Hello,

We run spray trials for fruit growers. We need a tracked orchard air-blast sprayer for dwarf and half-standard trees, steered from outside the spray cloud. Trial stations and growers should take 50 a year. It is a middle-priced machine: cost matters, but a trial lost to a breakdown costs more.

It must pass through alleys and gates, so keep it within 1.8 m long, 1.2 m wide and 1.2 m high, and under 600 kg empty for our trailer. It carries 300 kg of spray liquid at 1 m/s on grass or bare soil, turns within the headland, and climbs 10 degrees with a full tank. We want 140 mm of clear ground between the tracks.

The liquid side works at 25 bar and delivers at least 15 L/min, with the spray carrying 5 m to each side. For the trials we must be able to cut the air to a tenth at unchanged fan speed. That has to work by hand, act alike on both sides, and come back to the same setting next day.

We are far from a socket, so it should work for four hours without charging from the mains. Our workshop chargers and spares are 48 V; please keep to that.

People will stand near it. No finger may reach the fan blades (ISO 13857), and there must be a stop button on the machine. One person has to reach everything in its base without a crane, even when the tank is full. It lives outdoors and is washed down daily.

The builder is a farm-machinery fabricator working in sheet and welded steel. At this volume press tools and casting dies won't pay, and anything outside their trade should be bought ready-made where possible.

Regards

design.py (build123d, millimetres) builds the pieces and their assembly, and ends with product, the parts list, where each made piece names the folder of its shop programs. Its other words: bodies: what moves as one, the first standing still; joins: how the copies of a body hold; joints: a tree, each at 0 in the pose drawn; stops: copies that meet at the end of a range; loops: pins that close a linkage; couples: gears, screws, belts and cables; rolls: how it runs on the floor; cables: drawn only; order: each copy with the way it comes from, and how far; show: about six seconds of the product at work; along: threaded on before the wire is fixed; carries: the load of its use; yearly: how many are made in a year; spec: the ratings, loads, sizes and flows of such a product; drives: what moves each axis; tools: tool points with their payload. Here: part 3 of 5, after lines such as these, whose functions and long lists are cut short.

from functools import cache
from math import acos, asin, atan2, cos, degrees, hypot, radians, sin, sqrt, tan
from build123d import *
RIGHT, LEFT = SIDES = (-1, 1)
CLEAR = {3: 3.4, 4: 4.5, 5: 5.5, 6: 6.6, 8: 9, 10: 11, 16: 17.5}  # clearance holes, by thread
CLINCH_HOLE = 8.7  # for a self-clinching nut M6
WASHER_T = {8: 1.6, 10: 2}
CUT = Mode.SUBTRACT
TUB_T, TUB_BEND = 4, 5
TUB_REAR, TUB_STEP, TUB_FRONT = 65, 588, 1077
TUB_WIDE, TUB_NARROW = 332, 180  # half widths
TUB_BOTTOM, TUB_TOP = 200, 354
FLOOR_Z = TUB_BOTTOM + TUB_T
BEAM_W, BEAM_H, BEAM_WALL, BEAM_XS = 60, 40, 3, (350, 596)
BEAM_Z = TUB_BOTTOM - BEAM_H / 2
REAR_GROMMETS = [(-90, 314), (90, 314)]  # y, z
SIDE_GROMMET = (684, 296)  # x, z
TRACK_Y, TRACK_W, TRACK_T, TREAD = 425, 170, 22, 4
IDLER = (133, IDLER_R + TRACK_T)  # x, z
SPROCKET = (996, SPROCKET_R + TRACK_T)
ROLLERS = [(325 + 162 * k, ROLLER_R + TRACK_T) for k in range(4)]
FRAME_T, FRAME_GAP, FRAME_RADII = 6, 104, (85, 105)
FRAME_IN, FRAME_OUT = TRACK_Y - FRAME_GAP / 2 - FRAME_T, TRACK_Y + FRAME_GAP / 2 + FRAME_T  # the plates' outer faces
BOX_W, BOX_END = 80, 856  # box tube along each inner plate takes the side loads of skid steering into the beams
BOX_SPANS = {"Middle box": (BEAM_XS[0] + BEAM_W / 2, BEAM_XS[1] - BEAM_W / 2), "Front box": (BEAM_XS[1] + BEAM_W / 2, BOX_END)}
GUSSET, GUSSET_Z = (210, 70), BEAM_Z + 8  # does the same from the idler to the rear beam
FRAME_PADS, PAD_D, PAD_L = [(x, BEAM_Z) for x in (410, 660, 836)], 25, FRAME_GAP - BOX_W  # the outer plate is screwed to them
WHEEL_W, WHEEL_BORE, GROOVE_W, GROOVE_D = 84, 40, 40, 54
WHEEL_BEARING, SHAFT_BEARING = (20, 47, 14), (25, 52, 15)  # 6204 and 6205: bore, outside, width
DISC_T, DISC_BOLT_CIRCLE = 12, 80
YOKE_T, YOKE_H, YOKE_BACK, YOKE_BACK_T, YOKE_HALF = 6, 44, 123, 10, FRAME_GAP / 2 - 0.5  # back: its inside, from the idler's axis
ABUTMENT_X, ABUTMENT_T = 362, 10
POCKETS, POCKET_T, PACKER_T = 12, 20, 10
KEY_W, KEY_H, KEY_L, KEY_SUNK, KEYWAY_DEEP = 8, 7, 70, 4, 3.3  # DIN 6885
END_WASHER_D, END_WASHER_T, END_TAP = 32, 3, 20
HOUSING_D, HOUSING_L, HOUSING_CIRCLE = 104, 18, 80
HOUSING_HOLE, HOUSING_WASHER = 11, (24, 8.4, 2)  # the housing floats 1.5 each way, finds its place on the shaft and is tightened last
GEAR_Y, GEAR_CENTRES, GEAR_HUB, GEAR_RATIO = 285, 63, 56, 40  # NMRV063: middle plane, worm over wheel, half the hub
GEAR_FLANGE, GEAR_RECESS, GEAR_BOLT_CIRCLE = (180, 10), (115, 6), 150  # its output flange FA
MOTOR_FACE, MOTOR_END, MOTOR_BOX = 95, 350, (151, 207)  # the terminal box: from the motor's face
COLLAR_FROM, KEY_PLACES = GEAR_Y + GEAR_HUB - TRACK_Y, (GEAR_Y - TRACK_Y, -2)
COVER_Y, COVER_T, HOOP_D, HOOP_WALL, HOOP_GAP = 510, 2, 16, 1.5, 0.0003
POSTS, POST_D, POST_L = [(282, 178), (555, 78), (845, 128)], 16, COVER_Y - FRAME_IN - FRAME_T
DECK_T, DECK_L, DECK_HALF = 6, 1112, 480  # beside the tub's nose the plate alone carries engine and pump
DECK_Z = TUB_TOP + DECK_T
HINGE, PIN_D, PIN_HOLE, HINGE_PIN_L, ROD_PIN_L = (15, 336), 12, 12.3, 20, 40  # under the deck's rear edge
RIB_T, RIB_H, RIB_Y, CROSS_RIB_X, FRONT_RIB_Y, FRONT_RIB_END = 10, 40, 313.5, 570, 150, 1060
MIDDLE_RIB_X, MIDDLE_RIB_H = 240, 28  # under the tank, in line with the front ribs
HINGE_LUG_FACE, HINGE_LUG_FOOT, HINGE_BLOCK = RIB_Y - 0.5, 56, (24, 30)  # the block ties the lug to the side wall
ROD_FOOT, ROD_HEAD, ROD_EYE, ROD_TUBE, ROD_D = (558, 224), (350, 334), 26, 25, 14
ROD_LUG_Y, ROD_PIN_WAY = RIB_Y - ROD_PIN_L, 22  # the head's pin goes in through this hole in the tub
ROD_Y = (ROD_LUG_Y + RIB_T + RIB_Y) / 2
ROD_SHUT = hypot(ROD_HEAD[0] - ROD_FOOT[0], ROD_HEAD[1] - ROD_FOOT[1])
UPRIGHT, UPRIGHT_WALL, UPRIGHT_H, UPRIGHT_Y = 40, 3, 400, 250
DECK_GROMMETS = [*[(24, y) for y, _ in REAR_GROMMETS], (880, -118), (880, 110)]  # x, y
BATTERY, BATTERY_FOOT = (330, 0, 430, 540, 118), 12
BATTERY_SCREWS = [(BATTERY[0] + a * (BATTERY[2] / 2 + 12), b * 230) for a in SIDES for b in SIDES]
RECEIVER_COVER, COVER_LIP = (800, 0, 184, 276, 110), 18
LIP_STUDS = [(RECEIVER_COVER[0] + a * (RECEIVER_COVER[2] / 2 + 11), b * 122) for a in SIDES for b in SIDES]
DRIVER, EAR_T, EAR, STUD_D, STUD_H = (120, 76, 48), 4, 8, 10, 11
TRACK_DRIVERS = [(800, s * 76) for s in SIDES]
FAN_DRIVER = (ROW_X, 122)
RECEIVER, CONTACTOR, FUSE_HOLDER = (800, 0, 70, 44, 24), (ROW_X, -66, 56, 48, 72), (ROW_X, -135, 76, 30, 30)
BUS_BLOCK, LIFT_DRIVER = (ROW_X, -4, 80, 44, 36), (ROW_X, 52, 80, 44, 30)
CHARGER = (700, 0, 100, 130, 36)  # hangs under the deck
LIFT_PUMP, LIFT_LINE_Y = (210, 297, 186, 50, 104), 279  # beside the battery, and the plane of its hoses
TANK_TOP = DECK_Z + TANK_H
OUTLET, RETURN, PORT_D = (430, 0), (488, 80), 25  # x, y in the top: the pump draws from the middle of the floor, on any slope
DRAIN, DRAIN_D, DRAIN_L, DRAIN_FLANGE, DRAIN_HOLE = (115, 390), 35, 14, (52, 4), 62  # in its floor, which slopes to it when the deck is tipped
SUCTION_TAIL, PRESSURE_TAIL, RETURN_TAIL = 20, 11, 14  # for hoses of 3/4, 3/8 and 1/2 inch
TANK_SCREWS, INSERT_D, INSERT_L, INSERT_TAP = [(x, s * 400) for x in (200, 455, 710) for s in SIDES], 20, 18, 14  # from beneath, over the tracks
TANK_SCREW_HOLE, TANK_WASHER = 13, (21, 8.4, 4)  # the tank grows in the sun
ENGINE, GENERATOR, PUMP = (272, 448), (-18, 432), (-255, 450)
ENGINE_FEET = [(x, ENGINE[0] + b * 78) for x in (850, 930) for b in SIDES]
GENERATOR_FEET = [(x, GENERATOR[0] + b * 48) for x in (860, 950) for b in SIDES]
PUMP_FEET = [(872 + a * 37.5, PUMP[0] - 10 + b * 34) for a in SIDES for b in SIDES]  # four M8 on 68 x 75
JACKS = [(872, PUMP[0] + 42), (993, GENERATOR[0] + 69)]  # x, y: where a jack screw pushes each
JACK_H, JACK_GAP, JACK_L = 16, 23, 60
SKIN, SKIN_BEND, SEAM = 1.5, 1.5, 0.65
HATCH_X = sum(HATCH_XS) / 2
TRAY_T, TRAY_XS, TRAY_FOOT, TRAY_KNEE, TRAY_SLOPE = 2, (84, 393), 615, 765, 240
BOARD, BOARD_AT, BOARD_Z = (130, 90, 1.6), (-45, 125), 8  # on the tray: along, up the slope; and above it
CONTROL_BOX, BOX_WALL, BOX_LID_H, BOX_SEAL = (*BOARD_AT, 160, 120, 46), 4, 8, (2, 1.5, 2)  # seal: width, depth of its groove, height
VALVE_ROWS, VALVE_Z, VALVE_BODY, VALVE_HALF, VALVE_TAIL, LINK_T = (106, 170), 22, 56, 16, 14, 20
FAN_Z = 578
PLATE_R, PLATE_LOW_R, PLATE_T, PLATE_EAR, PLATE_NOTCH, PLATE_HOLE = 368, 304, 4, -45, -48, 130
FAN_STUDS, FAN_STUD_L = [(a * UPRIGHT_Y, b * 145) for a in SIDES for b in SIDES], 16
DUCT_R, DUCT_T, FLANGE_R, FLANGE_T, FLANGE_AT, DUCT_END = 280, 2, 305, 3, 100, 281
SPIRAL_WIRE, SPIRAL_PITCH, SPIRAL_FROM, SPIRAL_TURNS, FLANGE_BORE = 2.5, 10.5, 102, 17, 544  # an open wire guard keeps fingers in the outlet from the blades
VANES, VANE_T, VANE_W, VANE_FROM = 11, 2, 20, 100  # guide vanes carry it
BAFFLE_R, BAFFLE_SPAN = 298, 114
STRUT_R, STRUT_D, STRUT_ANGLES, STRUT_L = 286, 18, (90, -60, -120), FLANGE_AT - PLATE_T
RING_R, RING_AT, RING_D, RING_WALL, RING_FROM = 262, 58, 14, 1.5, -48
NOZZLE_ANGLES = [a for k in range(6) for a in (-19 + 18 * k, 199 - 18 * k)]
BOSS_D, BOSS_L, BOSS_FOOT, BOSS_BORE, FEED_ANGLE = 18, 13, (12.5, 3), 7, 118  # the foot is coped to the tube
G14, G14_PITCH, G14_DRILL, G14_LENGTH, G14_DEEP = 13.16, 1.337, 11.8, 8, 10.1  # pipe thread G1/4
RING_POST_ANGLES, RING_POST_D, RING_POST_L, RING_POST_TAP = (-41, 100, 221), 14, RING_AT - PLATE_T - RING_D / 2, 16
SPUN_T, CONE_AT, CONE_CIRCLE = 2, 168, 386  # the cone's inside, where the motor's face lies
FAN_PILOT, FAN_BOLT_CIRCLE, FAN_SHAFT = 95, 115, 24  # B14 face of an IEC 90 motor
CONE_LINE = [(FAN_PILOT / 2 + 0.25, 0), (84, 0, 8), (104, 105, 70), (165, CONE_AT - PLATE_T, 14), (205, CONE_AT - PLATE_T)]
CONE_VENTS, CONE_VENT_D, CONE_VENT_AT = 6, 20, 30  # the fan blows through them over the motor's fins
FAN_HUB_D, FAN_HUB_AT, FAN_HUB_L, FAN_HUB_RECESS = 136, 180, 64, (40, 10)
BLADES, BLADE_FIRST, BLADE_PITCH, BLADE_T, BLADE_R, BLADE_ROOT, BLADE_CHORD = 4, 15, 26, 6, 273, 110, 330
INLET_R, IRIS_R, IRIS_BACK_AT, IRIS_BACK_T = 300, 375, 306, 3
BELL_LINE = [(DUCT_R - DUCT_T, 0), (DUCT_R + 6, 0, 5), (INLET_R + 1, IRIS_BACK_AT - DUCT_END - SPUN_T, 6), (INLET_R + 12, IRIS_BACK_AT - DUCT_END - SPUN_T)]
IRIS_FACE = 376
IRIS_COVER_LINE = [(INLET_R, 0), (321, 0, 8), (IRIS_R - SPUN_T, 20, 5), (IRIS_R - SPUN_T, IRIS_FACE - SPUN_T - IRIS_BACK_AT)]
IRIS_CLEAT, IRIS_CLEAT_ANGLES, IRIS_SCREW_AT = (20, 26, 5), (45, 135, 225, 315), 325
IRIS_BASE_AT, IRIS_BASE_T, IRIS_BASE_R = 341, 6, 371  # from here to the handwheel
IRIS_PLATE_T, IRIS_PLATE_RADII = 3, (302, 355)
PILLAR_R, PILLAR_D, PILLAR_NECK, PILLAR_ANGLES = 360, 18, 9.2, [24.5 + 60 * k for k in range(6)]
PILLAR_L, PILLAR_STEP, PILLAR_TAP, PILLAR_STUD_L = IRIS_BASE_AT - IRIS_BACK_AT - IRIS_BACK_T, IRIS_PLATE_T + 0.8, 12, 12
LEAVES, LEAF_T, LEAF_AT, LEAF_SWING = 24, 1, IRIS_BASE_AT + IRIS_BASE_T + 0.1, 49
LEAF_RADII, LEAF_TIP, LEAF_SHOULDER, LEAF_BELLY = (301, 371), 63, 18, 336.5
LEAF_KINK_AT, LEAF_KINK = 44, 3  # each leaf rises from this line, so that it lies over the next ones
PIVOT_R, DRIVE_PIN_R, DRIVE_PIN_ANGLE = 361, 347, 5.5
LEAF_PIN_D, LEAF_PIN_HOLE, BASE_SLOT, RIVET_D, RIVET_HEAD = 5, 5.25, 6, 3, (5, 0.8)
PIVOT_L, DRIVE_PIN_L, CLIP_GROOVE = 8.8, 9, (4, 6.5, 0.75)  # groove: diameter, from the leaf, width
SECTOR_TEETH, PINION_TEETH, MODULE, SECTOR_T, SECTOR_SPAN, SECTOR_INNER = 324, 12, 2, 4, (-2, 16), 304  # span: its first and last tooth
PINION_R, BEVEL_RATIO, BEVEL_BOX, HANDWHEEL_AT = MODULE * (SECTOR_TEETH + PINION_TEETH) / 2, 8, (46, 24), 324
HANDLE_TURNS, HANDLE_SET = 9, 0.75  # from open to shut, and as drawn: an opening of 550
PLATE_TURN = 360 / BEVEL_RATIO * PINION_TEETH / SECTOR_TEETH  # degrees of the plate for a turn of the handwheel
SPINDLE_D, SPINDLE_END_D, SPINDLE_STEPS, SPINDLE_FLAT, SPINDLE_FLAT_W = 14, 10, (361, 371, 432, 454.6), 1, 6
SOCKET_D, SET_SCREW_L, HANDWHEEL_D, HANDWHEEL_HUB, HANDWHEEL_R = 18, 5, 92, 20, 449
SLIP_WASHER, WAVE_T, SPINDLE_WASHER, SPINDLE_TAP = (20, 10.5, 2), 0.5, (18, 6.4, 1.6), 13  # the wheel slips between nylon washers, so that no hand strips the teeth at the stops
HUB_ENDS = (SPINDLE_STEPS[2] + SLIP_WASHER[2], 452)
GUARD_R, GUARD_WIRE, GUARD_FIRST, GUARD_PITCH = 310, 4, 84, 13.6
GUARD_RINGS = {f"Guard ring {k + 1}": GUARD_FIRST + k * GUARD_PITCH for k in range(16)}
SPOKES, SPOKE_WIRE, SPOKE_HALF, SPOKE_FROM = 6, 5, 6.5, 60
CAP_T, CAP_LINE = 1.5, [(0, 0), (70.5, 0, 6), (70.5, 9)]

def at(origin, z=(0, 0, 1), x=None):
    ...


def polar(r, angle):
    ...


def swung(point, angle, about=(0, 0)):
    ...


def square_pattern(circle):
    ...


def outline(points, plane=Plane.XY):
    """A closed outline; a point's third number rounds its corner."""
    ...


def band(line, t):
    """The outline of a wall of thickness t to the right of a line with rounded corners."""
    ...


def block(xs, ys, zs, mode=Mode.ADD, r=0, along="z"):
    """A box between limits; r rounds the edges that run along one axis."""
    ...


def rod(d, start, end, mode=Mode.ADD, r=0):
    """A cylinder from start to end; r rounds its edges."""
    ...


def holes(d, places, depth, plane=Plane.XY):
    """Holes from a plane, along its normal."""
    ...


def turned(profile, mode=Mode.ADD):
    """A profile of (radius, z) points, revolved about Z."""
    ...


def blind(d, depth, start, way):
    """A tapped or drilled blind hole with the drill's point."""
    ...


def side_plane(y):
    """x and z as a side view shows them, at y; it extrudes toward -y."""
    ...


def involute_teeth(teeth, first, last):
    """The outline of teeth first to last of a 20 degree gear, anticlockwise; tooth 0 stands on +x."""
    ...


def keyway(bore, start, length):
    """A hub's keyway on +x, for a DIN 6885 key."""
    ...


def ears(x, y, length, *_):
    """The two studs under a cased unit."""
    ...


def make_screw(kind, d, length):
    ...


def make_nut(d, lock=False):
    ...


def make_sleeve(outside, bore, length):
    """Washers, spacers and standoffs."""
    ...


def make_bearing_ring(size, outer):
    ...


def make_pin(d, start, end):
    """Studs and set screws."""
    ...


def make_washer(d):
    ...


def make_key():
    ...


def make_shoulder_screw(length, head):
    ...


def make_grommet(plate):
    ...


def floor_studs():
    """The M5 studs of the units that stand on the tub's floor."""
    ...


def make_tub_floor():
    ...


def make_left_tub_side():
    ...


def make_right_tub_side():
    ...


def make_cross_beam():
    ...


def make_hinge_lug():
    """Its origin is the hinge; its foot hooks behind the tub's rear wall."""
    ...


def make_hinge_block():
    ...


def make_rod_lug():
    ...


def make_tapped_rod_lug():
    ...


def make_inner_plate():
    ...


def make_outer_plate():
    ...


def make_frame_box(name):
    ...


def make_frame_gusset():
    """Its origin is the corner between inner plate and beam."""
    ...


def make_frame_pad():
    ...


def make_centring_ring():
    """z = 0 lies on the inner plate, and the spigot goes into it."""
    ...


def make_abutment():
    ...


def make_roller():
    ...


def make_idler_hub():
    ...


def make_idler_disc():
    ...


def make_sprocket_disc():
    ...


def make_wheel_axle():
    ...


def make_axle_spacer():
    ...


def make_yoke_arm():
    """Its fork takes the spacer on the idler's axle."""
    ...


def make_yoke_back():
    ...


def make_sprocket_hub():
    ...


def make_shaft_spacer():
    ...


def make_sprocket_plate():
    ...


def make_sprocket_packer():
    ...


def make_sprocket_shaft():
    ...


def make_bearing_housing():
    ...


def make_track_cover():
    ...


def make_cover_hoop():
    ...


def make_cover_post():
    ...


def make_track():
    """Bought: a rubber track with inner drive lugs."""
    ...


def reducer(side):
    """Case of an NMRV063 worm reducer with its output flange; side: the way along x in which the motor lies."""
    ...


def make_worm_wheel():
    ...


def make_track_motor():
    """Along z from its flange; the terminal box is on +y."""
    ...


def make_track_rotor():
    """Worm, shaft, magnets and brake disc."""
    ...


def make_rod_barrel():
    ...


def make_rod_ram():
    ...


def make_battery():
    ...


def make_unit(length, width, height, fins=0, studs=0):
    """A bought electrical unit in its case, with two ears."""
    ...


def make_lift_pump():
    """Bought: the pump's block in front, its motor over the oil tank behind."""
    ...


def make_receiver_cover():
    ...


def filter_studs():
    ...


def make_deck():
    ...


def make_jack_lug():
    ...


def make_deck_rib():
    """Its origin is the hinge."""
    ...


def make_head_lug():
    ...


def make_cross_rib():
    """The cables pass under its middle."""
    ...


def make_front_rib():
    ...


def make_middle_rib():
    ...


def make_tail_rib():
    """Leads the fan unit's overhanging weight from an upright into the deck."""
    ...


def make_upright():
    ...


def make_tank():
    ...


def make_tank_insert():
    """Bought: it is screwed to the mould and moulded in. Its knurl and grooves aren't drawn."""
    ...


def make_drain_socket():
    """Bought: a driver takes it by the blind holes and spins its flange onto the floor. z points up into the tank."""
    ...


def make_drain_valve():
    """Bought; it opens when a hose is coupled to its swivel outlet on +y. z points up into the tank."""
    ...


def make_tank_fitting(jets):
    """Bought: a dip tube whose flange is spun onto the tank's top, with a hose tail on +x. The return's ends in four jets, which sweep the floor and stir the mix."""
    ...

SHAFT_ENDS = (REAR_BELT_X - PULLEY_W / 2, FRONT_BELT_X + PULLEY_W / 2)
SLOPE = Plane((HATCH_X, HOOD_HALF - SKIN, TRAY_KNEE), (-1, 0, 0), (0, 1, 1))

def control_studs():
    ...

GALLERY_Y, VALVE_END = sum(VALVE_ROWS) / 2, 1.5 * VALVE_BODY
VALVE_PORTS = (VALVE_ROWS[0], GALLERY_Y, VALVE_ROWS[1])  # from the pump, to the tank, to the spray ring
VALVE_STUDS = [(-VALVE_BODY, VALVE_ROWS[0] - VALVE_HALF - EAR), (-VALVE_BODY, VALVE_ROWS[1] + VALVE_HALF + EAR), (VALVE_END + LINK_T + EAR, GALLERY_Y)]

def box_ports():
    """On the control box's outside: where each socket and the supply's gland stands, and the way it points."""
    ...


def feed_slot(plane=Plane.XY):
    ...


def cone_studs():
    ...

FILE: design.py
def make_back_plate():
    ear, notch = polar(PLATE_R, PLATE_EAR), polar(PLATE_LOW_R, PLATE_NOTCH)
    left = lambda p: (-p[0], p[1])
    with BuildPart() as plate:
        with BuildSketch() as disc:
            with BuildLine():
                ThreePointArc(ear, (0, PLATE_R), left(ear))
                Line(left(ear), left(notch))
                ThreePointArc(left(notch), (0, -PLATE_LOW_R), notch)
                Line(notch, ear)
            make_face()
            fillet(disc.vertices(), 14)
            add(feed_slot(), mode=CUT)
        extrude(amount=PLATE_T)
        holes(PLATE_HOLE, [(0, 0)], PLATE_T)
        holes(CLEAR[8], FAN_STUDS + [polar(STRUT_R, a) for a in STRUT_ANGLES], PLATE_T)
        holes(CLEAR[6], [polar(RING_R, a) for a in RING_POST_ANGLES], PLATE_T)
        holes(5, cone_studs(), PLATE_T)
    return plate.part


def cone_vents():
    """Where each lies on the cone's outside, and the way into it."""
    (r0, _, _), (r1, z1, _) = CONE_LINE[1:3]
    lean = degrees(atan2(r1 - r0, z1))
    out = Vector(polar(1, -lean))
    r, z = r0 + (r1 - r0) * CONE_VENT_AT / z1 + SPUN_T * out.X, CONE_VENT_AT + SPUN_T * out.Y
    return [(Vector(*polar(r, a), z), -Vector(*polar(out.X, a), out.Y)) for a in (360 * (k + 0.5) / CONE_VENTS for k in range(CONE_VENTS))]


def make_guide_cone():
    with BuildPart() as cone:
        turned(band(CONE_LINE, SPUN_T))
        holes(CLEAR[8], square_pattern(FAN_BOLT_CIRCLE), SPUN_T, Plane.XY.offset(-SPUN_T))
        holes(CLEAR[5], cone_studs(), SPUN_T, Plane.XY.offset(CONE_LINE[-1][1] - SPUN_T))
        for start, way in cone_vents():
            rod(CONE_VENT_D, start - way, start + way * 2 * SPUN_T, CUT)
    return cone.part


def make_fan_motor():
    """Bought; its face is z = 0."""
    with BuildPart() as motor:
        turned([(0, -158), (62, -158, 8), (62, -16), (70, -16), (70, 0), (FAN_PILOT / 2, 0), (FAN_PILOT / 2, 3), (0, 3)])
        with BuildSketch(Plane.XY.offset(-140)):
            with PolarLocations(65, 24):
                Rectangle(10, 4)
        extrude(amount=124)
        rod(30.2, (0, 0, -140), (0, 0, 3), CUT)
        rod(73, (0, 0, -120), (0, 0, -30), CUT)
        holes(8, square_pattern(FAN_BOLT_CIRCLE), 14, Plane.XY.offset(-14))
    return motor.part


FAN_SHAFT_END = FAN_HUB_AT + FAN_HUB_L - FAN_HUB_RECESS[1] - 1 - CONE_AT


def make_fan_rotor():
    shoulder = FAN_HUB_AT - CONE_AT
    with BuildPart() as rotor:
        turned([(0, -139.8), (15, -139.8), (15, -119.7), (36, -119.7), (36, -30.3), (15, -30.3), (15, shoulder), (FAN_SHAFT / 2, shoulder), (FAN_SHAFT / 2, FAN_SHAFT_END), (0, FAN_SHAFT_END)])
        block((0, FAN_SHAFT / 2 + KEY_H - KEY_SUNK), (-KEY_W / 2, KEY_W / 2), (shoulder + 6, FAN_SHAFT_END - 6))
        rod(8, (0, 0, FAN_SHAFT_END - END_TAP), (0, 0, FAN_SHAFT_END), CUT)
    return rotor.part


def make_fan_hub():
    r, (recess, deep), bore = FAN_HUB_D / 2, FAN_HUB_RECESS, FAN_SHAFT / 2 + 0.01
    with BuildPart() as hub:
        turned([(bore + 0.5, 0), (r, 0), (r, FAN_HUB_L, 8), (recess / 2, FAN_HUB_L), (recess / 2, FAN_HUB_L - deep), (bore, FAN_HUB_L - deep), (bore, 0.5)])
        keyway(FAN_SHAFT, 0, FAN_HUB_L - deep)
    return hub.part


def make_fan_blade():
    """x runs outward from the fan's axis; the blade is set at its pitch about x."""
    slant, root, chord = cos(radians(BLADE_PITCH)), BLADE_ROOT / 2, BLADE_CHORD / 2
    heel = sqrt((FAN_HUB_D / 2) ** 2 - (root * slant - BLADE_T / 2 * sin(radians(BLADE_PITCH))) ** 2) + 0.9  # the root follows the hub, with a gap for the weld
    corner = sqrt(BLADE_R ** 2 - (chord * slant) ** 2)
    with BuildPart() as blade:
        with BuildSketch() as shape:
            with BuildLine():
                ThreePointArc((heel, -root), (FAN_HUB_D / 2 + 0.3, 0), (heel, root))
                RadiusArc((heel, root), (corner, chord), -420)
                ThreePointArc((corner, chord), (BLADE_R, 0), (corner, -chord))
                RadiusArc((corner, -chord), (heel, -root), -420)
            make_face()
            fillet(shape.vertices().sort_by(Axis.X)[-2:], 34)
        extrude(amount=BLADE_T / 2, both=True)
    return blade.part


def rolled(radius, span, length):
    """Sheet rolled about z to an outside radius, from +x through span degrees."""
    with BuildPart() as shell:
        revolve(outline([(radius - DUCT_T, 0), (radius, 0), (radius, length), (radius - DUCT_T, length)], Plane.XZ), Axis.Z, span)
    return shell.part


DUCT_L, DUCT_SPAN, BAFFLE_L = DUCT_END - FLANGE_AT - FLANGE_T, 359.9, STRUT_L - 0.5


def make_duct():
    return rolled(DUCT_R, DUCT_SPAN, DUCT_L)


def make_baffle():
    return rolled(BAFFLE_R, BAFFLE_SPAN, BAFFLE_L)


def make_duct_flange():
    return make_sleeve(2 * FLANGE_R, FLANGE_BORE, FLANGE_T)


def spiral_crossings():
    """The radii at which the outlet guard's half turns meet; the first turn closes round the cone."""
    return [SPIRAL_FROM, SPIRAL_FROM, *[SPIRAL_FROM + SPIRAL_WIRE + 1 + k * SPIRAL_PITCH / 2 for k in range(2 * SPIRAL_TURNS - 1)]]


def make_outlet_guard():
    radii = spiral_crossings()
    with BuildPart() as wire:
        with BuildLine() as way:
            for k, (a, b) in enumerate(zip(radii, radii[1:])):
                CenterArc(((a - b) / 2 * (-1) ** k, 0), (a + b) / 2, 180 * k, 180)
        with BuildSketch(Plane((SPIRAL_FROM, 0, 0), z_dir=(0, 1, 0))):
            Circle(SPIRAL_WIRE / 2)
        sweep(path=way.wire())
    return wire.part


def make_guide_vane():
    """x runs outward from the fan's axis, y rearward."""
    wall = DUCT_R - DUCT_T - 0.01
    with BuildPart() as vane:
        extrude(outline([(VANE_FROM, 0), (wall, 0), (wall, VANE_W), (VANE_FROM, VANE_W / 2, 3)]), VANE_T / 2, both=True)
    return vane.part


def make_duct_strut():
    with BuildPart() as strut:
        turned([(0, 0), (STRUT_D / 2 - 0.5, 0), (STRUT_D / 2, 0.5), (STRUT_D / 2, STRUT_L), (0, STRUT_L)])
        blind(8, END_TAP, (0, 0, 0), (0, 0, 1))
    return strut.part


def make_bell_mouth():
    """Leads from the iris's 600 inlet into the duct."""
    with BuildPart() as mouth:
        turned(band(BELL_LINE, SPUN_T))
    return mouth.part


# ---- spray ring
RING_SPAN = 180 - 2 * RING_FROM


def make_spray_ring():
    with BuildPart() as ring:
        with BuildLine() as way:
            CenterArc((0, 0), RING_R, RING_FROM, RING_SPAN)
        with BuildSketch(Plane((*polar(RING_R, RING_FROM), 0), x_dir=(*polar(1, RING_FROM + 180), 0), z_dir=(*polar(1, RING_FROM + 90), 0))):
            Circle(RING_D / 2)
            Circle(RING_D / 2 - RING_WALL, mode=CUT)
        sweep(path=way.wire())
        for start, way in boss_seats():
            rod(BOSS_BORE, start, start - way * RING_D / 2, CUT)
    return ring.part


def boss_seats():
    """On the spray ring: where each boss stands, and the way it points. The last one takes the feed."""
    ways = [(a, Vector(polar(1, a))) for a in NOZZLE_ANGLES] + [(FEED_ANGLE, Vector(0, 0, -1))]
    return [(Vector(polar(RING_R, a)) + way * RING_D / 2, way) for a, way in ways]


def make_ring_boss(coped=True):
    """Its thread is G1/4."""
    (foot, long), r, bore, floor = BOSS_FOOT, BOSS_D / 2, BOSS_BORE / 2, BOSS_L - G14_LENGTH
    with BuildPart() as boss:
        turned([(bore, -long), (foot / 2, -long), (foot / 2, 0.5), (r, 4), (r, BOSS_L - 0.5), (r - 0.5, BOSS_L), (G14 / 2, BOSS_L), (G14 / 2, floor), (G14_DRILL / 2, floor),
                (G14_DRILL / 2, BOSS_L - G14_DEEP), (bore, BOSS_L - G14_DEEP - 0.3 * (G14_DRILL - BOSS_BORE))])
        if coped:
            rod(RING_D, (-r, 0, -RING_D / 2), (r, 0, -RING_D / 2), CUT)
    return boss.part


NOZZLE_SHANK = G14_LENGTH - 1


def make_nozzle():
    """Bought: a roll-over holder with a hollow-cone tip, along z from its shoulder; the anti-drip valve's cap is on -y."""
    with BuildPart() as nozzle:
        with BuildSketch():
            RegularPolygon(9, 6, major_radius=False)
        extrude(amount=3)
        rod(G14, (0, 0, -NOZZLE_SHANK), (0, 0, 22), r=1)
        rod(20, (0, -9, 10.5), (0, 12, 10.5), r=4)
        rod(14, (0, -11, 10.5), (0, -7, 10.5))
        with BuildSketch(side_plane(-10)):
            with Locations((0, 10.5)):
                RegularPolygon(10.5, 8)
        extrude(amount=6)
        rod(17, (-12, 17, 10.5), (12, 17, 10.5), r=2)  # the roll-over head with its two spare tips
        rod(12, (-21, 17, 10.5), (21, 17, 10.5), r=3)
        rod(BOSS_BORE, (0, 0, -NOZZLE_SHANK), (0, 0, 18), CUT)
        rod(1.2, (0, 0, 0), (0, 0, 22), CUT)
    return nozzle.part


FEED_L, FEED_TAIL = 57, 36


def make_feed_elbow():
    """Bought: a swivel pipe through the back plate, with a hose tail on +x."""
    with BuildPart() as elbow:
        with BuildSketch():
            RegularPolygon(8.5, 6, major_radius=False)
        extrude(amount=8)
        rod(G14, (0, 0, -NOZZLE_SHANK), (0, 0, 0))
        rod(16, (0, 0, 0), (0, 0, FEED_L + 9))
        rod(PRESSURE_TAIL, (0, 0, FEED_L), (FEED_TAIL, 0, FEED_L))
        rod(9.4, (0, 0, -NOZZLE_SHANK), (0, 0, FEED_L + 5), CUT)
        rod(8, (0, 0, FEED_L), (FEED_TAIL, 0, FEED_L), CUT)
    return elbow.part


def make_ring_cap():
    with BuildPart() as cap:
        turned([(0, 5), (10, 5), (10, -8), (RING_D / 2 + 0.12, -8), (RING_D / 2 + 0.12, 0), (0, 0)])
    return cap.part


def make_ring_post():
    with BuildPart() as post:
        turned([(0, 0), (RING_POST_D / 2, 0), (RING_POST_D / 2, RING_POST_L - 2), (RING_POST_D / 2 - 2, RING_POST_L), (0, RING_POST_L)])
        blind(6, RING_POST_TAP, (0, 0, 0), (0, 0, 1))
    return post.part


# ---- iris. Leaf 0, its slots and the sector are drawn with the iris wide open.
PIVOT, DRIVE_PIN = (PIVOT_R, 0), polar(DRIVE_PIN_R, DRIVE_PIN_ANGLE)
PLATE_SLOT = (DRIVE_PIN, swung(swung(DRIVE_PIN, LEAF_SWING, PIVOT), HANDLE_TURNS * PLATE_TURN))
PLATE_SET = -HANDLE_SET * PLATE_TURN
BEVEL_SCREWS = [(PINION_R + a * 17, b * 17) for a in SIDES for b in SIDES]
SPINDLE_SCREW = SPINDLE_STEPS[0] + 5


def leaf_set():
    """How far the leaves have swung in, as drawn: where the drive pin's circle meets the plate's slot."""
    a, b = (Vector(swung(p, PLATE_SET)) - Vector(PIVOT) for p in PLATE_SLOT)
    arm, u = Vector(DRIVE_PIN) - Vector(PIVOT), (b - a).normalized()
    pin = a + u * (sqrt(a.dot(u) ** 2 - a.dot(a) + arm.dot(arm)) * (1 if a.dot(u) > 0 else -1) - a.dot(u))
    return arm.get_angle(pin)


def pillar_places():
    return [polar(PILLAR_R, a) for a in PILLAR_ANGLES]


def make_iris_back():
    with BuildPart() as ring:
        add(make_sleeve(2 * (IRIS_R - SPUN_T - 0.5), 2 * INLET_R, IRIS_BACK_T))
        holes(CLEAR[5], pillar_places(), IRIS_BACK_T)
        holes(CLEAR[4], BEVEL_SCREWS, IRIS_BACK_T)
        holes(6, [(SPINDLE_SCREW, 0)], IRIS_BACK_T)  # for the set screw's key
    return ring.part


def make_iris_cleat():
    width, height, t = IRIS_CLEAT
    with BuildPart() as cleat:
        extrude(outline([(-width / 2, 0), (width / 2, 0), (width / 2, height, 3), (-width / 2, height, 3)]), t)
        holes(5, [(0, IRIS_SCREW_AT - IRIS_BACK_AT - IRIS_BACK_T)], t)
    return cleat.part


def make_iris_pillar():
    """The plate's edge runs in its step. A stud centres it on the base, and a screw holds it to the back."""
    r, neck, step = PILLAR_D / 2, PILLAR_NECK / 2, PILLAR_L - PILLAR_STEP
    with BuildPart() as pillar:
        turned([(2.1, 0), (r, 0), (r, step), (neck, step), (neck, PILLAR_L), (2.1, PILLAR_L)])
        for z in (0, PILLAR_L - PILLAR_TAP):
            holes(5, [(0, 0)], PILLAR_TAP, Plane.XY.offset(z))
    return pillar.part


def make_iris_base():
    with BuildPart() as base:
        with BuildSketch():
            Circle(IRIS_BASE_R)
            Circle(INLET_R, mode=CUT)
            short = degrees(((BASE_SLOT - LEAF_PIN_D) / 2 - 0.015) / (Vector(DRIVE_PIN) - Vector(PIVOT)).length)
            way = Edge.make_three_point_arc(*[swung(DRIVE_PIN, a, PIVOT) for a in (short, LEAF_SWING / 2, LEAF_SWING - short)])
            slot = SlotArc(way, BASE_SLOT, mode=Mode.PRIVATE)
            with PolarLocations(0, LEAVES):
                add(slot, mode=CUT)  # its ends stop the iris
        extrude(amount=IRIS_BASE_T)
        holes(LEAF_PIN_HOLE, [polar(PIVOT_R, 360 * k / LEAVES) for k in range(LEAVES)], IRIS_BASE_T)
        holes(5, pillar_places(), IRIS_BASE_T)
    return base.part


def make_iris_plate():
    a, b = map(Vector, PLATE_SLOT)
    with BuildPart() as plate:
        with BuildSketch():
            Circle(IRIS_PLATE_RADII[1])
            Circle(IRIS_PLATE_RADII[0], mode=CUT)
            slot = SlotCenterPoint((a + b) / 2, b + (b - a).normalized() * 2, LEAF_PIN_HOLE, mode=Mode.PRIVATE)
            with PolarLocations(0, LEAVES):
                add(slot, mode=CUT)
        extrude(amount=IRIS_PLATE_T)
    return plate.part


def make_iris_sector():
    (a0, a1), root = (360 * (k + way / 2) / SECTOR_TEETH for k, way in zip(SECTOR_SPAN, SIDES)), MODULE * (SECTOR_TEETH / 2 - 1.25)
    with BuildPart() as sector:
        with BuildSketch():
            with BuildLine():
                Polyline(polar(SECTOR_INNER, a0), polar(root, a0), *involute_teeth(SECTOR_TEETH, *SECTOR_SPAN), polar(root, a1), polar(SECTOR_INNER, a1))
                RadiusArc(polar(SECTOR_INNER, a1), polar(SECTOR_INNER, a0), SECTOR_INNER)
            make_face()
        extrude(amount=SECTOR_T)
    return sector.part


def make_iris_leaf():
    inner, outer = LEAF_RADII
    with BuildSketch() as flat:
        with BuildLine():
            RadiusArc(polar(inner, 3), polar(inner, LEAF_TIP), -inner)
            Line(polar(inner, LEAF_TIP), polar(inner + 2, LEAF_TIP))
            ThreePointArc(polar(inner + 2, LEAF_TIP), polar(LEAF_BELLY, (LEAF_TIP + LEAF_SHOULDER) / 2), polar(outer, LEAF_SHOULDER))
            RadiusArc(polar(outer, LEAF_SHOULDER), polar(outer, 0), outer)
            Polyline(polar(outer, 0), polar(outer - 3, -1.2), polar(PIVOT_R - 4, -1.5), polar(inner, 3))
        make_face()
    zone = radians(LEAF_KINK) * 1.38 * LEAF_T  # the width that the bend takes
    y0, y1 = LEAF_KINK_AT - zone / 2, LEAF_KINK_AT + zone / 2
    kink = Axis((0, y0, 2 * LEAF_T), (1, 0, 0))
    with BuildPart() as leaf:
        extrude(flat.sketch.face().split(Plane((0, y0, 0), z_dir=(0, -1, 0))), LEAF_T, dir=(0, 0, 1))
        revolve(leaf.faces().sort_by(Axis.Y)[-1], kink, LEAF_KINK)
        blade = Solid.extrude(flat.sketch.face().split(Plane((0, y1, 0), z_dir=(0, 1, 0))), (0, 0, LEAF_T))
        add(blade.translate((0, -zone, 0)).rotate(kink, LEAF_KINK))
        holes(RIVET_D + 0.1, [PIVOT, DRIVE_PIN], LEAF_T)
    return leaf.part

def leaf_pin(length, groove, riveted):
    """Its shoulder is z = 0, under the leaf."""
    r, shank, (head, high), (neck, start, wide) = LEAF_PIN_D / 2, RIVET_D / 2, RIVET_HEAD, CLIP_GROOVE
    spare = high * (head / RIVET_D) ** 2
    top = [(shank, LEAF_T), (head / 2, LEAF_T), (head / 2, LEAF_T + high), (0, LEAF_T + high)] if riveted else [(shank, LEAF_T + spare), (0, LEAF_T + spare)]
    slot = [(r, -start - wide), (neck / 2, -start - wide), (neck / 2, -start), (r, -start)] if groove else []
    with BuildPart() as pin:
        turned([(0, -length), (r - 0.3, -length), (r, 0.3 - length), *slot, (r, 0), (shank, 0), *top])
    return pin.part


def make_pivot_pin(riveted=True):
    return leaf_pin(PIVOT_L, True, riveted)


def make_drive_pin(riveted=True):
    return leaf_pin(DRIVE_PIN_L, False, riveted)


# The gearbox, bought: a bevel pair 2:1 of module 0.5, then a planetary stage 4:1. Its origin lies on the output shaft, on the mounting face; the input points to +x.
BEVEL_INPUT = HANDWHEEL_AT - IRIS_BACK_AT - IRIS_BACK_T


def make_bevel_case():
    half, high = BEVEL_BOX[0] / 2, BEVEL_BOX[1]
    with BuildPart() as case:
        block((-half, half), (-half, half), (0, high), r=3)
        rod(SOCKET_D + 6, (half - 6, 0, BEVEL_INPUT), (half + 4, 0, BEVEL_INPUT))  # the input's bearing
        rod(39, (0, 0, 3.8), (0, 0, 20.5), CUT)
        rod(6.1, (0, 0, 0.8), (0, 0, high), CUT)
        rod(6.1, (0, 0, BEVEL_INPUT), (half, 0, BEVEL_INPUT), CUT)
        rod(SOCKET_D + 0.1, (half - 3, 0, BEVEL_INPUT), (half + 4, 0, BEVEL_INPUT), CUT)
        holes(4, [(x - PINION_R, y) for x, y in BEVEL_SCREWS], 8)
    return case.part


def make_iris_pinion():
    """The output: planet carrier, shaft and spur pinion. Planets and bevel wheel aren't drawn."""
    with BuildPart() as pinion:
        turned([(0, 1), (3, 1), (3, 4), (18.5, 4), (18.5, BEVEL_INPUT - 5.3), (3, BEVEL_INPUT - 5.3), (3, BEVEL_BOX[1] + 0.2), (0, BEVEL_BOX[1] + 0.2)])
        extrude(outline(involute_teeth(PINION_TEETH, 0, PINION_TEETH - 1), Plane.XY.offset(BEVEL_BOX[1] + 0.2)), SECTOR_T - 0.2)
    return pinion.part


def make_bevel_pinion():
    """The input, along z from the output's axis; its socket takes the spindle."""
    start, end = SPINDLE_STEPS[0] - PINION_R, SPINDLE_STEPS[1] - PINION_R
    with BuildPart() as pinion:
        turned([(0, 7), (3.5, 7), (5, 10), (5, 18.7), (3, 18.7), (3, BEVEL_BOX[0] / 2 - 2.9), (SOCKET_D / 2, BEVEL_BOX[0] / 2 - 2.9), (SOCKET_D / 2, end), (SPINDLE_END_D / 2, end), (SPINDLE_END_D / 2, start - 0.2), (0, start - 0.2)])
        rod(4, (0, 0, SPINDLE_SCREW - PINION_R), (SOCKET_D, 0, SPINDLE_SCREW - PINION_R), CUT)
    return pinion.part


def make_spindle():
    """Along z from the fan's axis; the set screw bears on its flat."""
    a, b, c, d = SPINDLE_STEPS
    r, end = SPINDLE_D / 2, SPINDLE_END_D / 2 - 0.02
    with BuildPart() as spindle:
        turned([(0, a), (end - 0.5, a), (end, a + 0.5), (end, b), (r, b), (r, c), (end, c), (end, d - 0.5), (end - 0.5, d), (0, d)])
        block((SPINDLE_END_D / 2 - SPINDLE_FLAT, r), (-r, r), (SPINDLE_SCREW - SPINDLE_FLAT_W / 2, SPINDLE_SCREW + SPINDLE_FLAT_W / 2), CUT)
        blind(6, SPINDLE_TAP, (0, 0, d), (0, 0, -1))
    return spindle.part


def make_handwheel():
    """Bought; along z from the fan's axis."""
    rim = HANDWHEEL_D / 2 - 4
    with BuildPart() as wheel:
        rod(HANDWHEEL_HUB, (0, 0, HUB_ENDS[0]), (0, 0, HUB_ENDS[1]))
        turned([(rim - 4, HANDWHEEL_R - 4.5, 3.5), (rim + 4, HANDWHEEL_R - 4.5, 3.5), (rim + 4, HANDWHEEL_R + 4.5, 3.5), (rim - 4, HANDWHEEL_R + 4.5, 3.5)])
        with BuildSketch(Plane.XY.offset(HANDWHEEL_R)):
            with PolarLocations(rim / 2, 3, 90):
                Rectangle(rim, 6)
        extrude(amount=2.5, both=True)
        rod(SPINDLE_END_D, (0, 0, HUB_ENDS[0]), (0, 0, HUB_ENDS[1]), CUT)
    return wheel.part


def guard_screws():
    return [polar(GUARD_R, 360 * k / SPOKES) for k in range(SPOKES)]


def rim_holes():
    """In the iris cover: angle, depth behind its face, diameter."""
    inside = IRIS_FACE - SPUN_T
    return [(a, inside - IRIS_SCREW_AT, CLEAR[5]) for a in IRIS_CLEAT_ANGLES] + [(0, inside - HANDWHEEL_AT, SPINDLE_D + 0.5)]


def make_iris_cover():
    with BuildPart() as cover:
        turned(band(IRIS_COVER_LINE, SPUN_T))
        holes(CLINCH_HOLE, guard_screws(), SPUN_T, Plane.XY.offset(-SPUN_T))
        for angle, z, d in rim_holes():
            rod(d, (*polar(IRIS_R - 5, angle), z), (*polar(IRIS_R + 1, angle), z), CUT)
    return cover.part


# ---- inlet guard
def make_guard_ring(k):
    with BuildPart() as ring:
        Torus(GUARD_RINGS[f"Guard ring {k}"], GUARD_WIRE / 2)
    return ring.part


def make_guard_spoke():
    with BuildPart() as spoke:
        with BuildLine() as way:
            Line((SPOKE_FROM, -SPOKE_HALF), (GUARD_R, -SPOKE_HALF))
            CenterArc((GUARD_R, 0), SPOKE_HALF, -90, 180)
            Line((GUARD_R, SPOKE_HALF), (SPOKE_FROM, SPOKE_HALF))
        with BuildSketch(Plane((SPOKE_FROM, -SPOKE_HALF, 0), z_dir=(1, 0, 0))):
            Circle(SPOKE_WIRE / 2)
        sweep(path=way.wire())
    return spoke.part


def make_guard_cap():
    with BuildPart() as cap:
        turned(band(CAP_LINE, CAP_T))
    return cap.part


# ======== places
STANCE = Rot(0, 0, 90)


def across(side, xz, y, way=1):
    """On an axis across the machine, y from its middle; z points outward, or inward for way -1."""
    return at((xz[0], side * y, xz[1]), (0, side * way, 0), (1, 0, 0))


def standing(side, y, t, origin=(0, 0)):
    """For a plate drawn in side view that lies from y to y + t on that side."""
    return at((origin[0], y + t if side > 0 else -y, origin[1]), (0, -1, 0), (1, 0, 0))


def lengthwise(x, yz, way=1):
    """On an axis along the machine; the piece's x points up."""
    return at((x, *yz), (way, 0, 0), (0, 0, 1))


def beneath(x, y, z):
    return at((x, y, z), (0, 0, -1), (1, 0, 0))


def handed(side, x):
    """A left piece that is symmetric about x, turned to serve on that side."""
    return Location() if side > 0 else Location((2 * x, 0, 0), (0, 0, 180))


FAN = at((0, 0, FAN_Z), (-1, 0, 0), (0, -1, 0))


def fan(z, angle=0, xy=(0, 0), flip=False):
    return FAN * Pos(*xy, z) * Rot(0, 0, angle) * Rot(180 * flip, 0, 0)


def radial(r, angle, z):
    """The piece's z points away from the fan's axis, its y rearward."""
    return FAN * at((*polar(r, angle), z), (*polar(1, angle), 0), (*polar(1, angle + 90), 0))


def spot(place, *point):
    return [round(v, 3) for v in (place * Pos(*point)).position]


def aim(place, *way):
    return [round(v, 4) for v in (place * Pos(*way)).position - place.position]


WHEELS = [(s, xz) for s in SIDES for xz in (IDLER, *ROLLERS)]
ROD_WAY = ((ROD_HEAD[0] - ROD_FOOT[0]) / ROD_SHUT, 0, (ROD_HEAD[1] - ROD_FOOT[1]) / ROD_SHUT)
RODS = [at((ROD_FOOT[0], s * ROD_Y, ROD_FOOT[1]), (0, 1, 0), ROD_WAY) for s in SIDES]
MOTORS = [at((SPROCKET[0] - MOTOR_FACE, s * GEAR_Y, SPROCKET[1] + GEAR_CENTRES), (-1, 0, 0), (0, -1, 0)) for s in SIDES]
HATCHES = [handed(s, HATCH_X) for s in SIDES]
CONTROLS, VALVE_TRAY = (h * Location(SLOPE) for h in HATCHES)
BOX = CONTROLS * Pos(*BOARD_AT)
BOX_RIM, BOX_PORTS = BOX * Pos(0, 0, CONTROL_BOX[4]), [BOX * at(start, way, (0, 0, 1)) for start, way in box_ports()]
UNIONS = [VALVE_TRAY * at((-VALVE_END - VALVE_TAIL, y, VALVE_Z), (-1, 0, 0)) for y in VALVE_PORTS]
JACK_TIPS = [across(LEFT, (x, DECK_Z + JACK_H), y) for x, y in JACKS]
STUD_LOTS = {  # each flush head, and what lies between it and its nut
    "floor": [(Pos(*p, TUB_BOTTOM), TUB_T + EAR_T) for p in floor_studs()],
    "lips": [(Pos(*p, TUB_BOTTOM), TUB_T + SKIN) for p in LIP_STUDS],
    "charger": [(beneath(*p, DECK_Z), DECK_T + EAR_T) for p in ears(*CHARGER)],
    "filter": [(Pos(*p, TUB_TOP), DECK_T + EAR_T) for p in filter_studs()],
    "controls": [(CONTROLS * Pos(*p, -TRAY_T), TRAY_T + EAR_T) for p in control_studs()],
    "valves": [(VALVE_TRAY * Pos(*p, -TRAY_T), TRAY_T + EAR_T) for p in VALVE_STUDS],
    "cone": [(fan(0, 0, p), PLATE_T + SPUN_T) for p in cone_studs()],
}
UNIT_STUDS = [stud for lot in STUD_LOTS.values() for stud in lot]
DECK_LOTS = ("charger", "filter")
SHORT_LOTS = [owner for owner in STUD_LOTS if owner not in DECK_LOTS]
AXLE_ENDS = [across(s, xz, y, e) for s, xz in WHEELS for e, y in zip(SIDES, (FRAME_IN, FRAME_OUT))]
PAD_ENDS = [across(s, p, FRAME_OUT) for s in SIDES for p in FRAME_PADS]
MACHINE_FEET = [beneath(*p, TUB_TOP) for p in ENGINE_FEET + GENERATOR_FEET + PUMP_FEET]
LEAF_PLACES = [fan(LEAF_AT, 360 * k / LEAVES) * Pos(*PIVOT) * Rot(0, 0, leaf_set()) * Pos(-PIVOT_R, 0) for k in range(LEAVES)]
BLADE_ANGLES = [BLADE_FIRST + 360 * k / BLADES for k in range(BLADES)]
BEVEL_AT = IRIS_BACK_AT + IRIS_BACK_T
SPINDLE = FAN * at((0, 0, HANDWHEEL_AT), (1, 0, 0), (0, 0, -1))
BOSSES = [fan(RING_AT) * at(start, way, Vector(0, 0, 1).cross(start)) for start, way in boss_seats()]
FEED_SEAT = fan(RING_AT - BOSS_L) * at(*boss_seats()[-1], (-1, 0, 0))
RING_ENDS = [FAN * at((*polar(RING_R, a), RING_AT), (*polar(1, a + turn), 0)) for a, turn in ((RING_FROM, -90), (180 - RING_FROM, 90))]
SHAFT_TIPS = [(SHAFT_ENDS[1], ENGINE, 1), (SHAFT_ENDS[1], GENERATOR, 1), (SHAFT_ENDS[0], PUMP, -1), (SHAFT_ENDS[0], ENGINE, -1)]  # in the order of PULLEYS
END_FACES = [*[across(s, SPROCKET, y, way) for s in SIDES for y, way in ((GEAR_Y - GEAR_HUB, -1), (FRAME_OUT + SHAFT_BEARING[2], 1))],
             *[lengthwise(*tip) for tip in SHAFT_TIPS], fan(FAN_HUB_AT + FAN_HUB_L - FAN_HUB_RECESS[1])]


def stood(*v):
    """A point or direction of the machine, as it stands."""
    return spot(STANCE, *v)


def round_axis(xz, circle):
    return [(xz[0] + a, xz[1] + b) for a, b in square_pattern(circle)]


def box_places(name):
    return [at((sum(BOX_SPANS[name]) / 2, s * (FRAME_IN + FRAME_T + BOX_W / 2), BEAM_Z), (1, 0, 0), (0, 1, 0)) for s in SIDES]


if __name__ == "__main__":
    cap_screw, bolt, button_screw = (lambda d, length, kind=kind: make_screw(kind, d, length) for kind in ("ISO4762", "ISO4017", "ISO7380"))
    half_wheel, disc_face, guard = WHEEL_W / 2, GROOVE_W / 2 + DISC_T, STANCE * fan(IRIS_FACE - GUARD_WIRE / 2)

    def each(piece, places):
        return [STANCE * place * piece for place in places]

    assembly = Compound(children=[
        STANCE * make_tub_floor(),  # Tub floor-1
        STANCE * make_right_tub_side(),  # Right tub side-1
        STANCE * make_left_tub_side(),  # Left tub side-1
        *each(make_cross_beam(), [across(1, (x, BEAM_Z), 0) for x in BEAM_XS]),  # Cross beam
        *each(make_hinge_lug(), [standing(s, HINGE_LUG_FACE - RIB_T, RIB_T, HINGE) for s in SIDES]),  # Hinge lug
        *each(make_hinge_block(), [Pos(TUB_REAR + TUB_T, s * (HINGE_LUG_FACE + TUB_WIDE - TUB_T) / 2, HINGE[1] - HINGE_LUG_FOOT) for s in SIDES]),  # Hinge block
        *each(make_rod_lug(), [standing(s, ROD_LUG_Y, RIB_T, ROD_FOOT) for s in SIDES]),  # Rod lug
        *each(make_tapped_rod_lug(), [standing(s, RIB_Y, RIB_T, ROD_FOOT) for s in SIDES]),  # Tapped rod lug
        *each(make_inner_plate(), [standing(s, FRAME_IN, FRAME_T) for s in SIDES]),  # Inner plate
        *each(make_outer_plate(), [standing(s, FRAME_OUT - FRAME_T, FRAME_T) for s in SIDES]),  # Outer plate
        *each(make_frame_box("Middle box"), box_places("Middle box")),  # Middle box
        *each(make_frame_box("Front box"), box_places("Front box")),  # Front box
        *each(make_frame_gusset(), [at((BEAM_XS[0] - BEAM_W / 2, s * FRAME_IN, GUSSET_Z + FRAME_T * (s < 0)), (0, 0, s), (-1, 0, 0)) for s in SIDES]),  # Frame gusset
        *each(make_frame_pad(), [end * Pos(0, 0, -FRAME_T - PAD_L) for end in PAD_ENDS]),  # Frame pad
        *each(cap_screw(10, 25), PAD_ENDS),  # Frame screw
        *each(make_abutment(), [at((ABUTMENT_X + ABUTMENT_T * (s < 0), s * TRACK_Y, IDLER[1]), (s, 0, 0), (0, s, 0)) for s in SIDES]),  # Abutment
        *each(make_roller(), [across(s, xz, TRACK_Y) for s in SIDES for xz in ROLLERS]),  # Roller
        *each(make_idler_hub(), [across(s, IDLER, TRACK_Y) for s in SIDES]),  # Idler hub
        *each(make_idler_disc(), [across(s, IDLER, TRACK_Y + e * GROOVE_W / 2, e) for s in SIDES for e in SIDES]),  # Idler disc
        *each(cap_screw(8, 75), [across(s, p, TRACK_Y + disc_face) for s in SIDES for p in round_axis(IDLER, DISC_BOLT_CIRCLE)]),  # Idler bolt
        *each(make_nut(8, True), [across(s, p, TRACK_Y - disc_face, -1) for s in SIDES for p in round_axis(IDLER, DISC_BOLT_CIRCLE)]),  # Idler nut
        *each(make_wheel_axle(), [across(s, xz, TRACK_Y) for s, xz in WHEELS]),  # Wheel axle
        *each(make_bearing_ring(WHEEL_BEARING, False), [across(s, xz, TRACK_Y + e * half_wheel, -e) for s, xz in WHEELS for e in SIDES]),  # Wheel bearing inner
        *each(make_bearing_ring(WHEEL_BEARING, True), [across(s, xz, TRACK_Y + e * half_wheel, -e) for s, xz in WHEELS for e in SIDES]),  # Wheel bearing outer
        *each(make_axle_spacer(), [across(s, xz, TRACK_Y + e * half_wheel, e) for s, xz in WHEELS for e in SIDES]),  # Axle spacer
        *each(make_washer(10), AXLE_ENDS),  # Axle washer
        *each(cap_screw(10, 20), [end * Pos(0, 0, WASHER_T[10]) for end in AXLE_ENDS]),  # Axle screw
        *each(make_yoke_arm(), [across(s, IDLER, TRACK_Y + e * YOKE_HALF, -e) for s in SIDES for e in SIDES]),  # Yoke arm
        *each(make_yoke_back(), [lengthwise(IDLER[0] + YOKE_BACK, (s * TRACK_Y, IDLER[1])) for s in SIDES]),  # Yoke back
        *each(bolt(16, 150), [lengthwise(IDLER[0] + YOKE_BACK, (s * TRACK_Y, IDLER[1]), -1) for s in SIDES]),  # Tension bolt
        *each(make_nut(16), [lengthwise(x, (s * TRACK_Y, IDLER[1]), way) for s in SIDES for x, way in ((IDLER[0] + YOKE_BACK + YOKE_BACK_T, 1), (ABUTMENT_X, -1), (ABUTMENT_X + ABUTMENT_T, 1))]),  # Tension nut
        STANCE * at((SPROCKET[0], -GEAR_Y, SPROCKET[1]), (0, -1, 0), (1, 0, 0)) * reducer(RIGHT),  # Right reducer-1
        STANCE * at((SPROCKET[0], GEAR_Y, SPROCKET[1]), (0, 1, 0), (-1, 0, 0)) * reducer(LEFT),  # Left reducer-1
        *each(make_worm_wheel(), [across(s, SPROCKET, GEAR_Y) for s in SIDES]),  # Worm wheel
        *each(make_centring_ring(), [across(s, SPROCKET, FRAME_IN) for s in SIDES]),  # Centring ring
        STANCE * MOTORS[0] * make_track_motor(),  # Right track motor-1
        STANCE * MOTORS[1] * make_track_motor(),  # Left track motor-1
        *each(make_track_rotor(), MOTORS),  # Track rotor
        *each(cap_screw(10, 30), [across(s, p, FRAME_IN + FRAME_T) for s in SIDES for p in round_axis(SPROCKET, GEAR_BOLT_CIRCLE)]),  # Reducer screw
        *each(make_nut(10, True), [across(s, p, FRAME_IN - GEAR_FLANGE[1], -1) for s in SIDES for p in round_axis(SPROCKET, GEAR_BOLT_CIRCLE)]),  # Reducer nut
        *each(make_sprocket_shaft(), [across(s, SPROCKET, TRACK_Y) for s in SIDES]),  # Sprocket shaft
        *each(make_key(), [across(s, SPROCKET, TRACK_Y + z) for s in SIDES for z in KEY_PLACES]),  # Key
        *each(make_sprocket_hub(), [across(s, SPROCKET, TRACK_Y) for s in SIDES]),  # Sprocket hub
        *each(make_sprocket_plate(), [across(s, SPROCKET, TRACK_Y - POCKET_T / 2) for s in SIDES]),  # Sprocket plate
        *each(make_sprocket_packer(), [across(s, SPROCKET, TRACK_Y + POCKET_T / 2) for s in SIDES]),  # Sprocket packer
        *each(make_sprocket_disc(), [across(s, SPROCKET, TRACK_Y + e * GROOVE_W / 2, e) for s in SIDES for e in SIDES]),  # Sprocket disc
        *each(cap_screw(10, 80), [across(s, p, TRACK_Y + disc_face) for s in SIDES for p in round_axis(SPROCKET, DISC_BOLT_CIRCLE)]),  # Sprocket bolt
        *each(make_nut(10, True), [across(s, p, TRACK_Y - disc_face, -1) for s in SIDES for p in round_axis(SPROCKET, DISC_BOLT_CIRCLE)]),  # Sprocket nut
        *each(make_shaft_spacer(), [across(s, SPROCKET, FRAME_OUT, -1) for s in SIDES]),  # Shaft spacer
        *each(make_bearing_ring(SHAFT_BEARING, False), [across(s, SPROCKET, FRAME_OUT) for s in SIDES]),  # Shaft bearing inner
        *each(make_bearing_ring(SHAFT_BEARING, True), [across(s, SPROCKET, FRAME_OUT) for s in SIDES]),  # Shaft bearing outer
        *each(make_bearing_housing(), [across(s, SPROCKET, FRAME_OUT) for s in SIDES]),  # Bearing housing
        *each(make_sleeve(*HOUSING_WASHER), [across(s, p, FRAME_OUT + HOUSING_L) for s in SIDES for p in round_axis(SPROCKET, HOUSING_CIRCLE)]),  # Housing washer
        *each(bolt(8, 30), [across(s, p, FRAME_OUT + HOUSING_L + HOUSING_WASHER[2]) for s in SIDES for p in round_axis(SPROCKET, HOUSING_CIRCLE)]),  # Housing screw
        *each(make_sleeve(END_WASHER_D, 8.4, END_WASHER_T), END_FACES),  # End washer
        *each(bolt(8, 16), [face * Pos(0, 0, END_WASHER_T) for face in END_FACES]),  # End screw
        *each(make_track(), [standing(s, TRACK_Y, 0) for s in SIDES]),  # Track
        *each(make_track_cover(), [standing(s, COVER_Y, COVER_T) for s in SIDES]),  # Track cover
        *each(make_cover_hoop(), [standing(s, COVER_Y - HOOP_D / 2, 0) for s in SIDES]),  # Cover hoop
        *each(make_cover_post(), [across(s, p, FRAME_IN + FRAME_T) for s in SIDES for p in POSTS]),  # Cover post
        *each(cap_screw(8, 20), [across(s, p, FRAME_IN, -1) for s in SIDES for p in POSTS]),  # Cover screw
        STANCE * RODS[0] * make_rod_barrel(),  # Right lifting rod-1
        STANCE * RODS[1] * make_rod_barrel(),  # Left lifting rod-1
        *each(make_rod_ram(), RODS),  # Ram
        *each(make_shoulder_screw(ROD_PIN_L, 2.5), [across(s, *pin) for s in SIDES for pin in ((ROD_FOOT, ROD_LUG_Y, -1), (ROD_HEAD, RIB_Y + RIB_T))]),  # Rod pin
        *each(make_shoulder_screw(HINGE_PIN_L, 7), [across(s, HINGE, HINGE_LUG_FACE + HINGE_PIN_L) for s in SIDES]),  # Hinge pin
        *each(make_grommet(TUB_T), [*[lengthwise(TUB_REAR, p) for p in REAR_GROMMETS], *[across(s, SIDE_GROMMET, TUB_NARROW, -1) for s in SIDES]]),  # Grommet
        *each(make_grommet(DECK_T), [Pos(*p, TUB_TOP) for p in DECK_GROMMETS]),  # Deck grommet
        STANCE * Pos(*BATTERY[:2], FLOOR_Z) * make_battery(),  # Battery-1
        *each(cap_screw(8, 16), [beneath(*p, TUB_BOTTOM) for p in BATTERY_SCREWS]),  # Battery screw
        *each(make_unit(*DRIVER, fins=6), [Pos(*p, FLOOR_Z) for p in (*TRACK_DRIVERS, FAN_DRIVER)]),  # Motor driver
        STANCE * Pos(*RECEIVER[:2], FLOOR_Z) * make_unit(*RECEIVER[2:]),  # Receiver-1
        STANCE * Pos(*CONTACTOR[:2], FLOOR_Z) * make_unit(*CONTACTOR[2:], studs=2),  # Contactor-1
        STANCE * Pos(*FUSE_HOLDER[:2], FLOOR_Z) * make_unit(*FUSE_HOLDER[2:], studs=2),  # Main fuse-1
        STANCE * Pos(*BUS_BLOCK[:2], FLOOR_Z) * make_unit(*BUS_BLOCK[2:], studs=4),  # Bus block-1
        STANCE * Pos(*LIFT_DRIVER[:2], FLOOR_Z) * make_unit(*LIFT_DRIVER[2:]),  # Lift driver-1
        STANCE * Pos(*LIFT_PUMP[:2], FLOOR_Z) * make_lift_pump(),  # Lift pump-1
        STANCE * Pos(*RECEIVER_COVER[:2], FLOOR_Z) * make_receiver_cover(),  # Receiver cover-1
        STANCE * Pos(0, 0, TUB_TOP) * make_deck(),  # Deck-1
        *each(make_deck_rib(), [standing(s, RIB_Y, RIB_T, HINGE) for s in SIDES]),  # Deck rib
        STANCE * at((CROSS_RIB_X, 0, TUB_TOP), (1, 0, 0), (0, 1, 0)) * make_cross_rib(),  # Cross rib-1
        *each(make_front_rib(), [standing(s, FRONT_RIB_Y - RIB_T / 2, RIB_T, (CROSS_RIB_X + RIB_T, TUB_TOP)) for s in SIDES]),  # Front rib
        *each(make_middle_rib(), [standing(s, FRONT_RIB_Y - RIB_T / 2, RIB_T, (MIDDLE_RIB_X, TUB_TOP)) for s in SIDES]),  # Middle rib
        *each(make_tail_rib(), [standing(s, UPRIGHT_Y - RIB_T / 2, RIB_T, (0, TUB_TOP)) for s in SIDES]),  # Tail rib
        *each(make_head_lug(), [standing(s, ROD_LUG_Y, RIB_T, ROD_HEAD) * Rot(0, 0, 180) for s in SIDES]),  # Head lug
        *each(make_upright(), [Pos(SKIN + UPRIGHT / 2, s * UPRIGHT_Y, DECK_Z) for s in SIDES]),  # Upright
        *each(make_jack_lug(), [standing(LEFT, y + JACK_GAP, RIB_T, (x, DECK_Z + JACK_H)) for x, y in JACKS]),  # Jack lug
        *each(bolt(8, JACK_L), [tip * Pos(0, 0, JACK_L) for tip in JACK_TIPS]),  # Jack screw
        *each(make_nut(8), [tip * Pos(0, 0, JACK_GAP + RIB_T) for tip in JACK_TIPS]),  # Jack nut
        STANCE * beneath(*CHARGER[:2], TUB_TOP) * make_unit(*CHARGER[2:], fins=9),  # Charge regulator-1
        *each(make_pin(5, 0, 16), [head for owner in SHORT_LOTS for head, _ in STUD_LOTS[owner]]),  # Unit stud
        *each(make_pin(5, 0, 20), [head for owner in DECK_LOTS for head, _ in STUD_LOTS[owner]]),  # Deck stud
        *each(make_nut(5, True), [head * Pos(0, 0, grip) for head, grip in UNIT_STUDS]),  # Unit nut
        STANCE * make_tank(),  # Tank-1
        *each(make_tank_insert(), [Pos(*p, DECK_Z) for p in TANK_SCREWS]),  # Tank insert
        *each(make_sleeve(*TANK_WASHER), [beneath(*p, TUB_TOP) for p in TANK_SCREWS]),  # Tank washer
        *each(bolt(8, 20), [beneath(*p, TUB_TOP - TANK_WASHER[2]) for p in TANK_SCREWS]),  # Tank screw
        STANCE * at((*OUTLET, TANK_TOP), x=(0, -1, 0)) * make_tank_fitting(False),  # Tank outlet-1
        STANCE * at((*RETURN, TANK_TOP), x=(0, 1, 0)) * make_tank_fitting(True),  # Return elbow-1
        STANCE * Pos(*DRAIN, DECK_Z - DRAIN_FLANGE[1]) * make_drain_socket(),  # Drain socket-1
        STANCE * Pos(*DRAIN, DECK_Z - DRAIN_FLANGE[1]) * make_drain_valve(),  # Drain valve-1
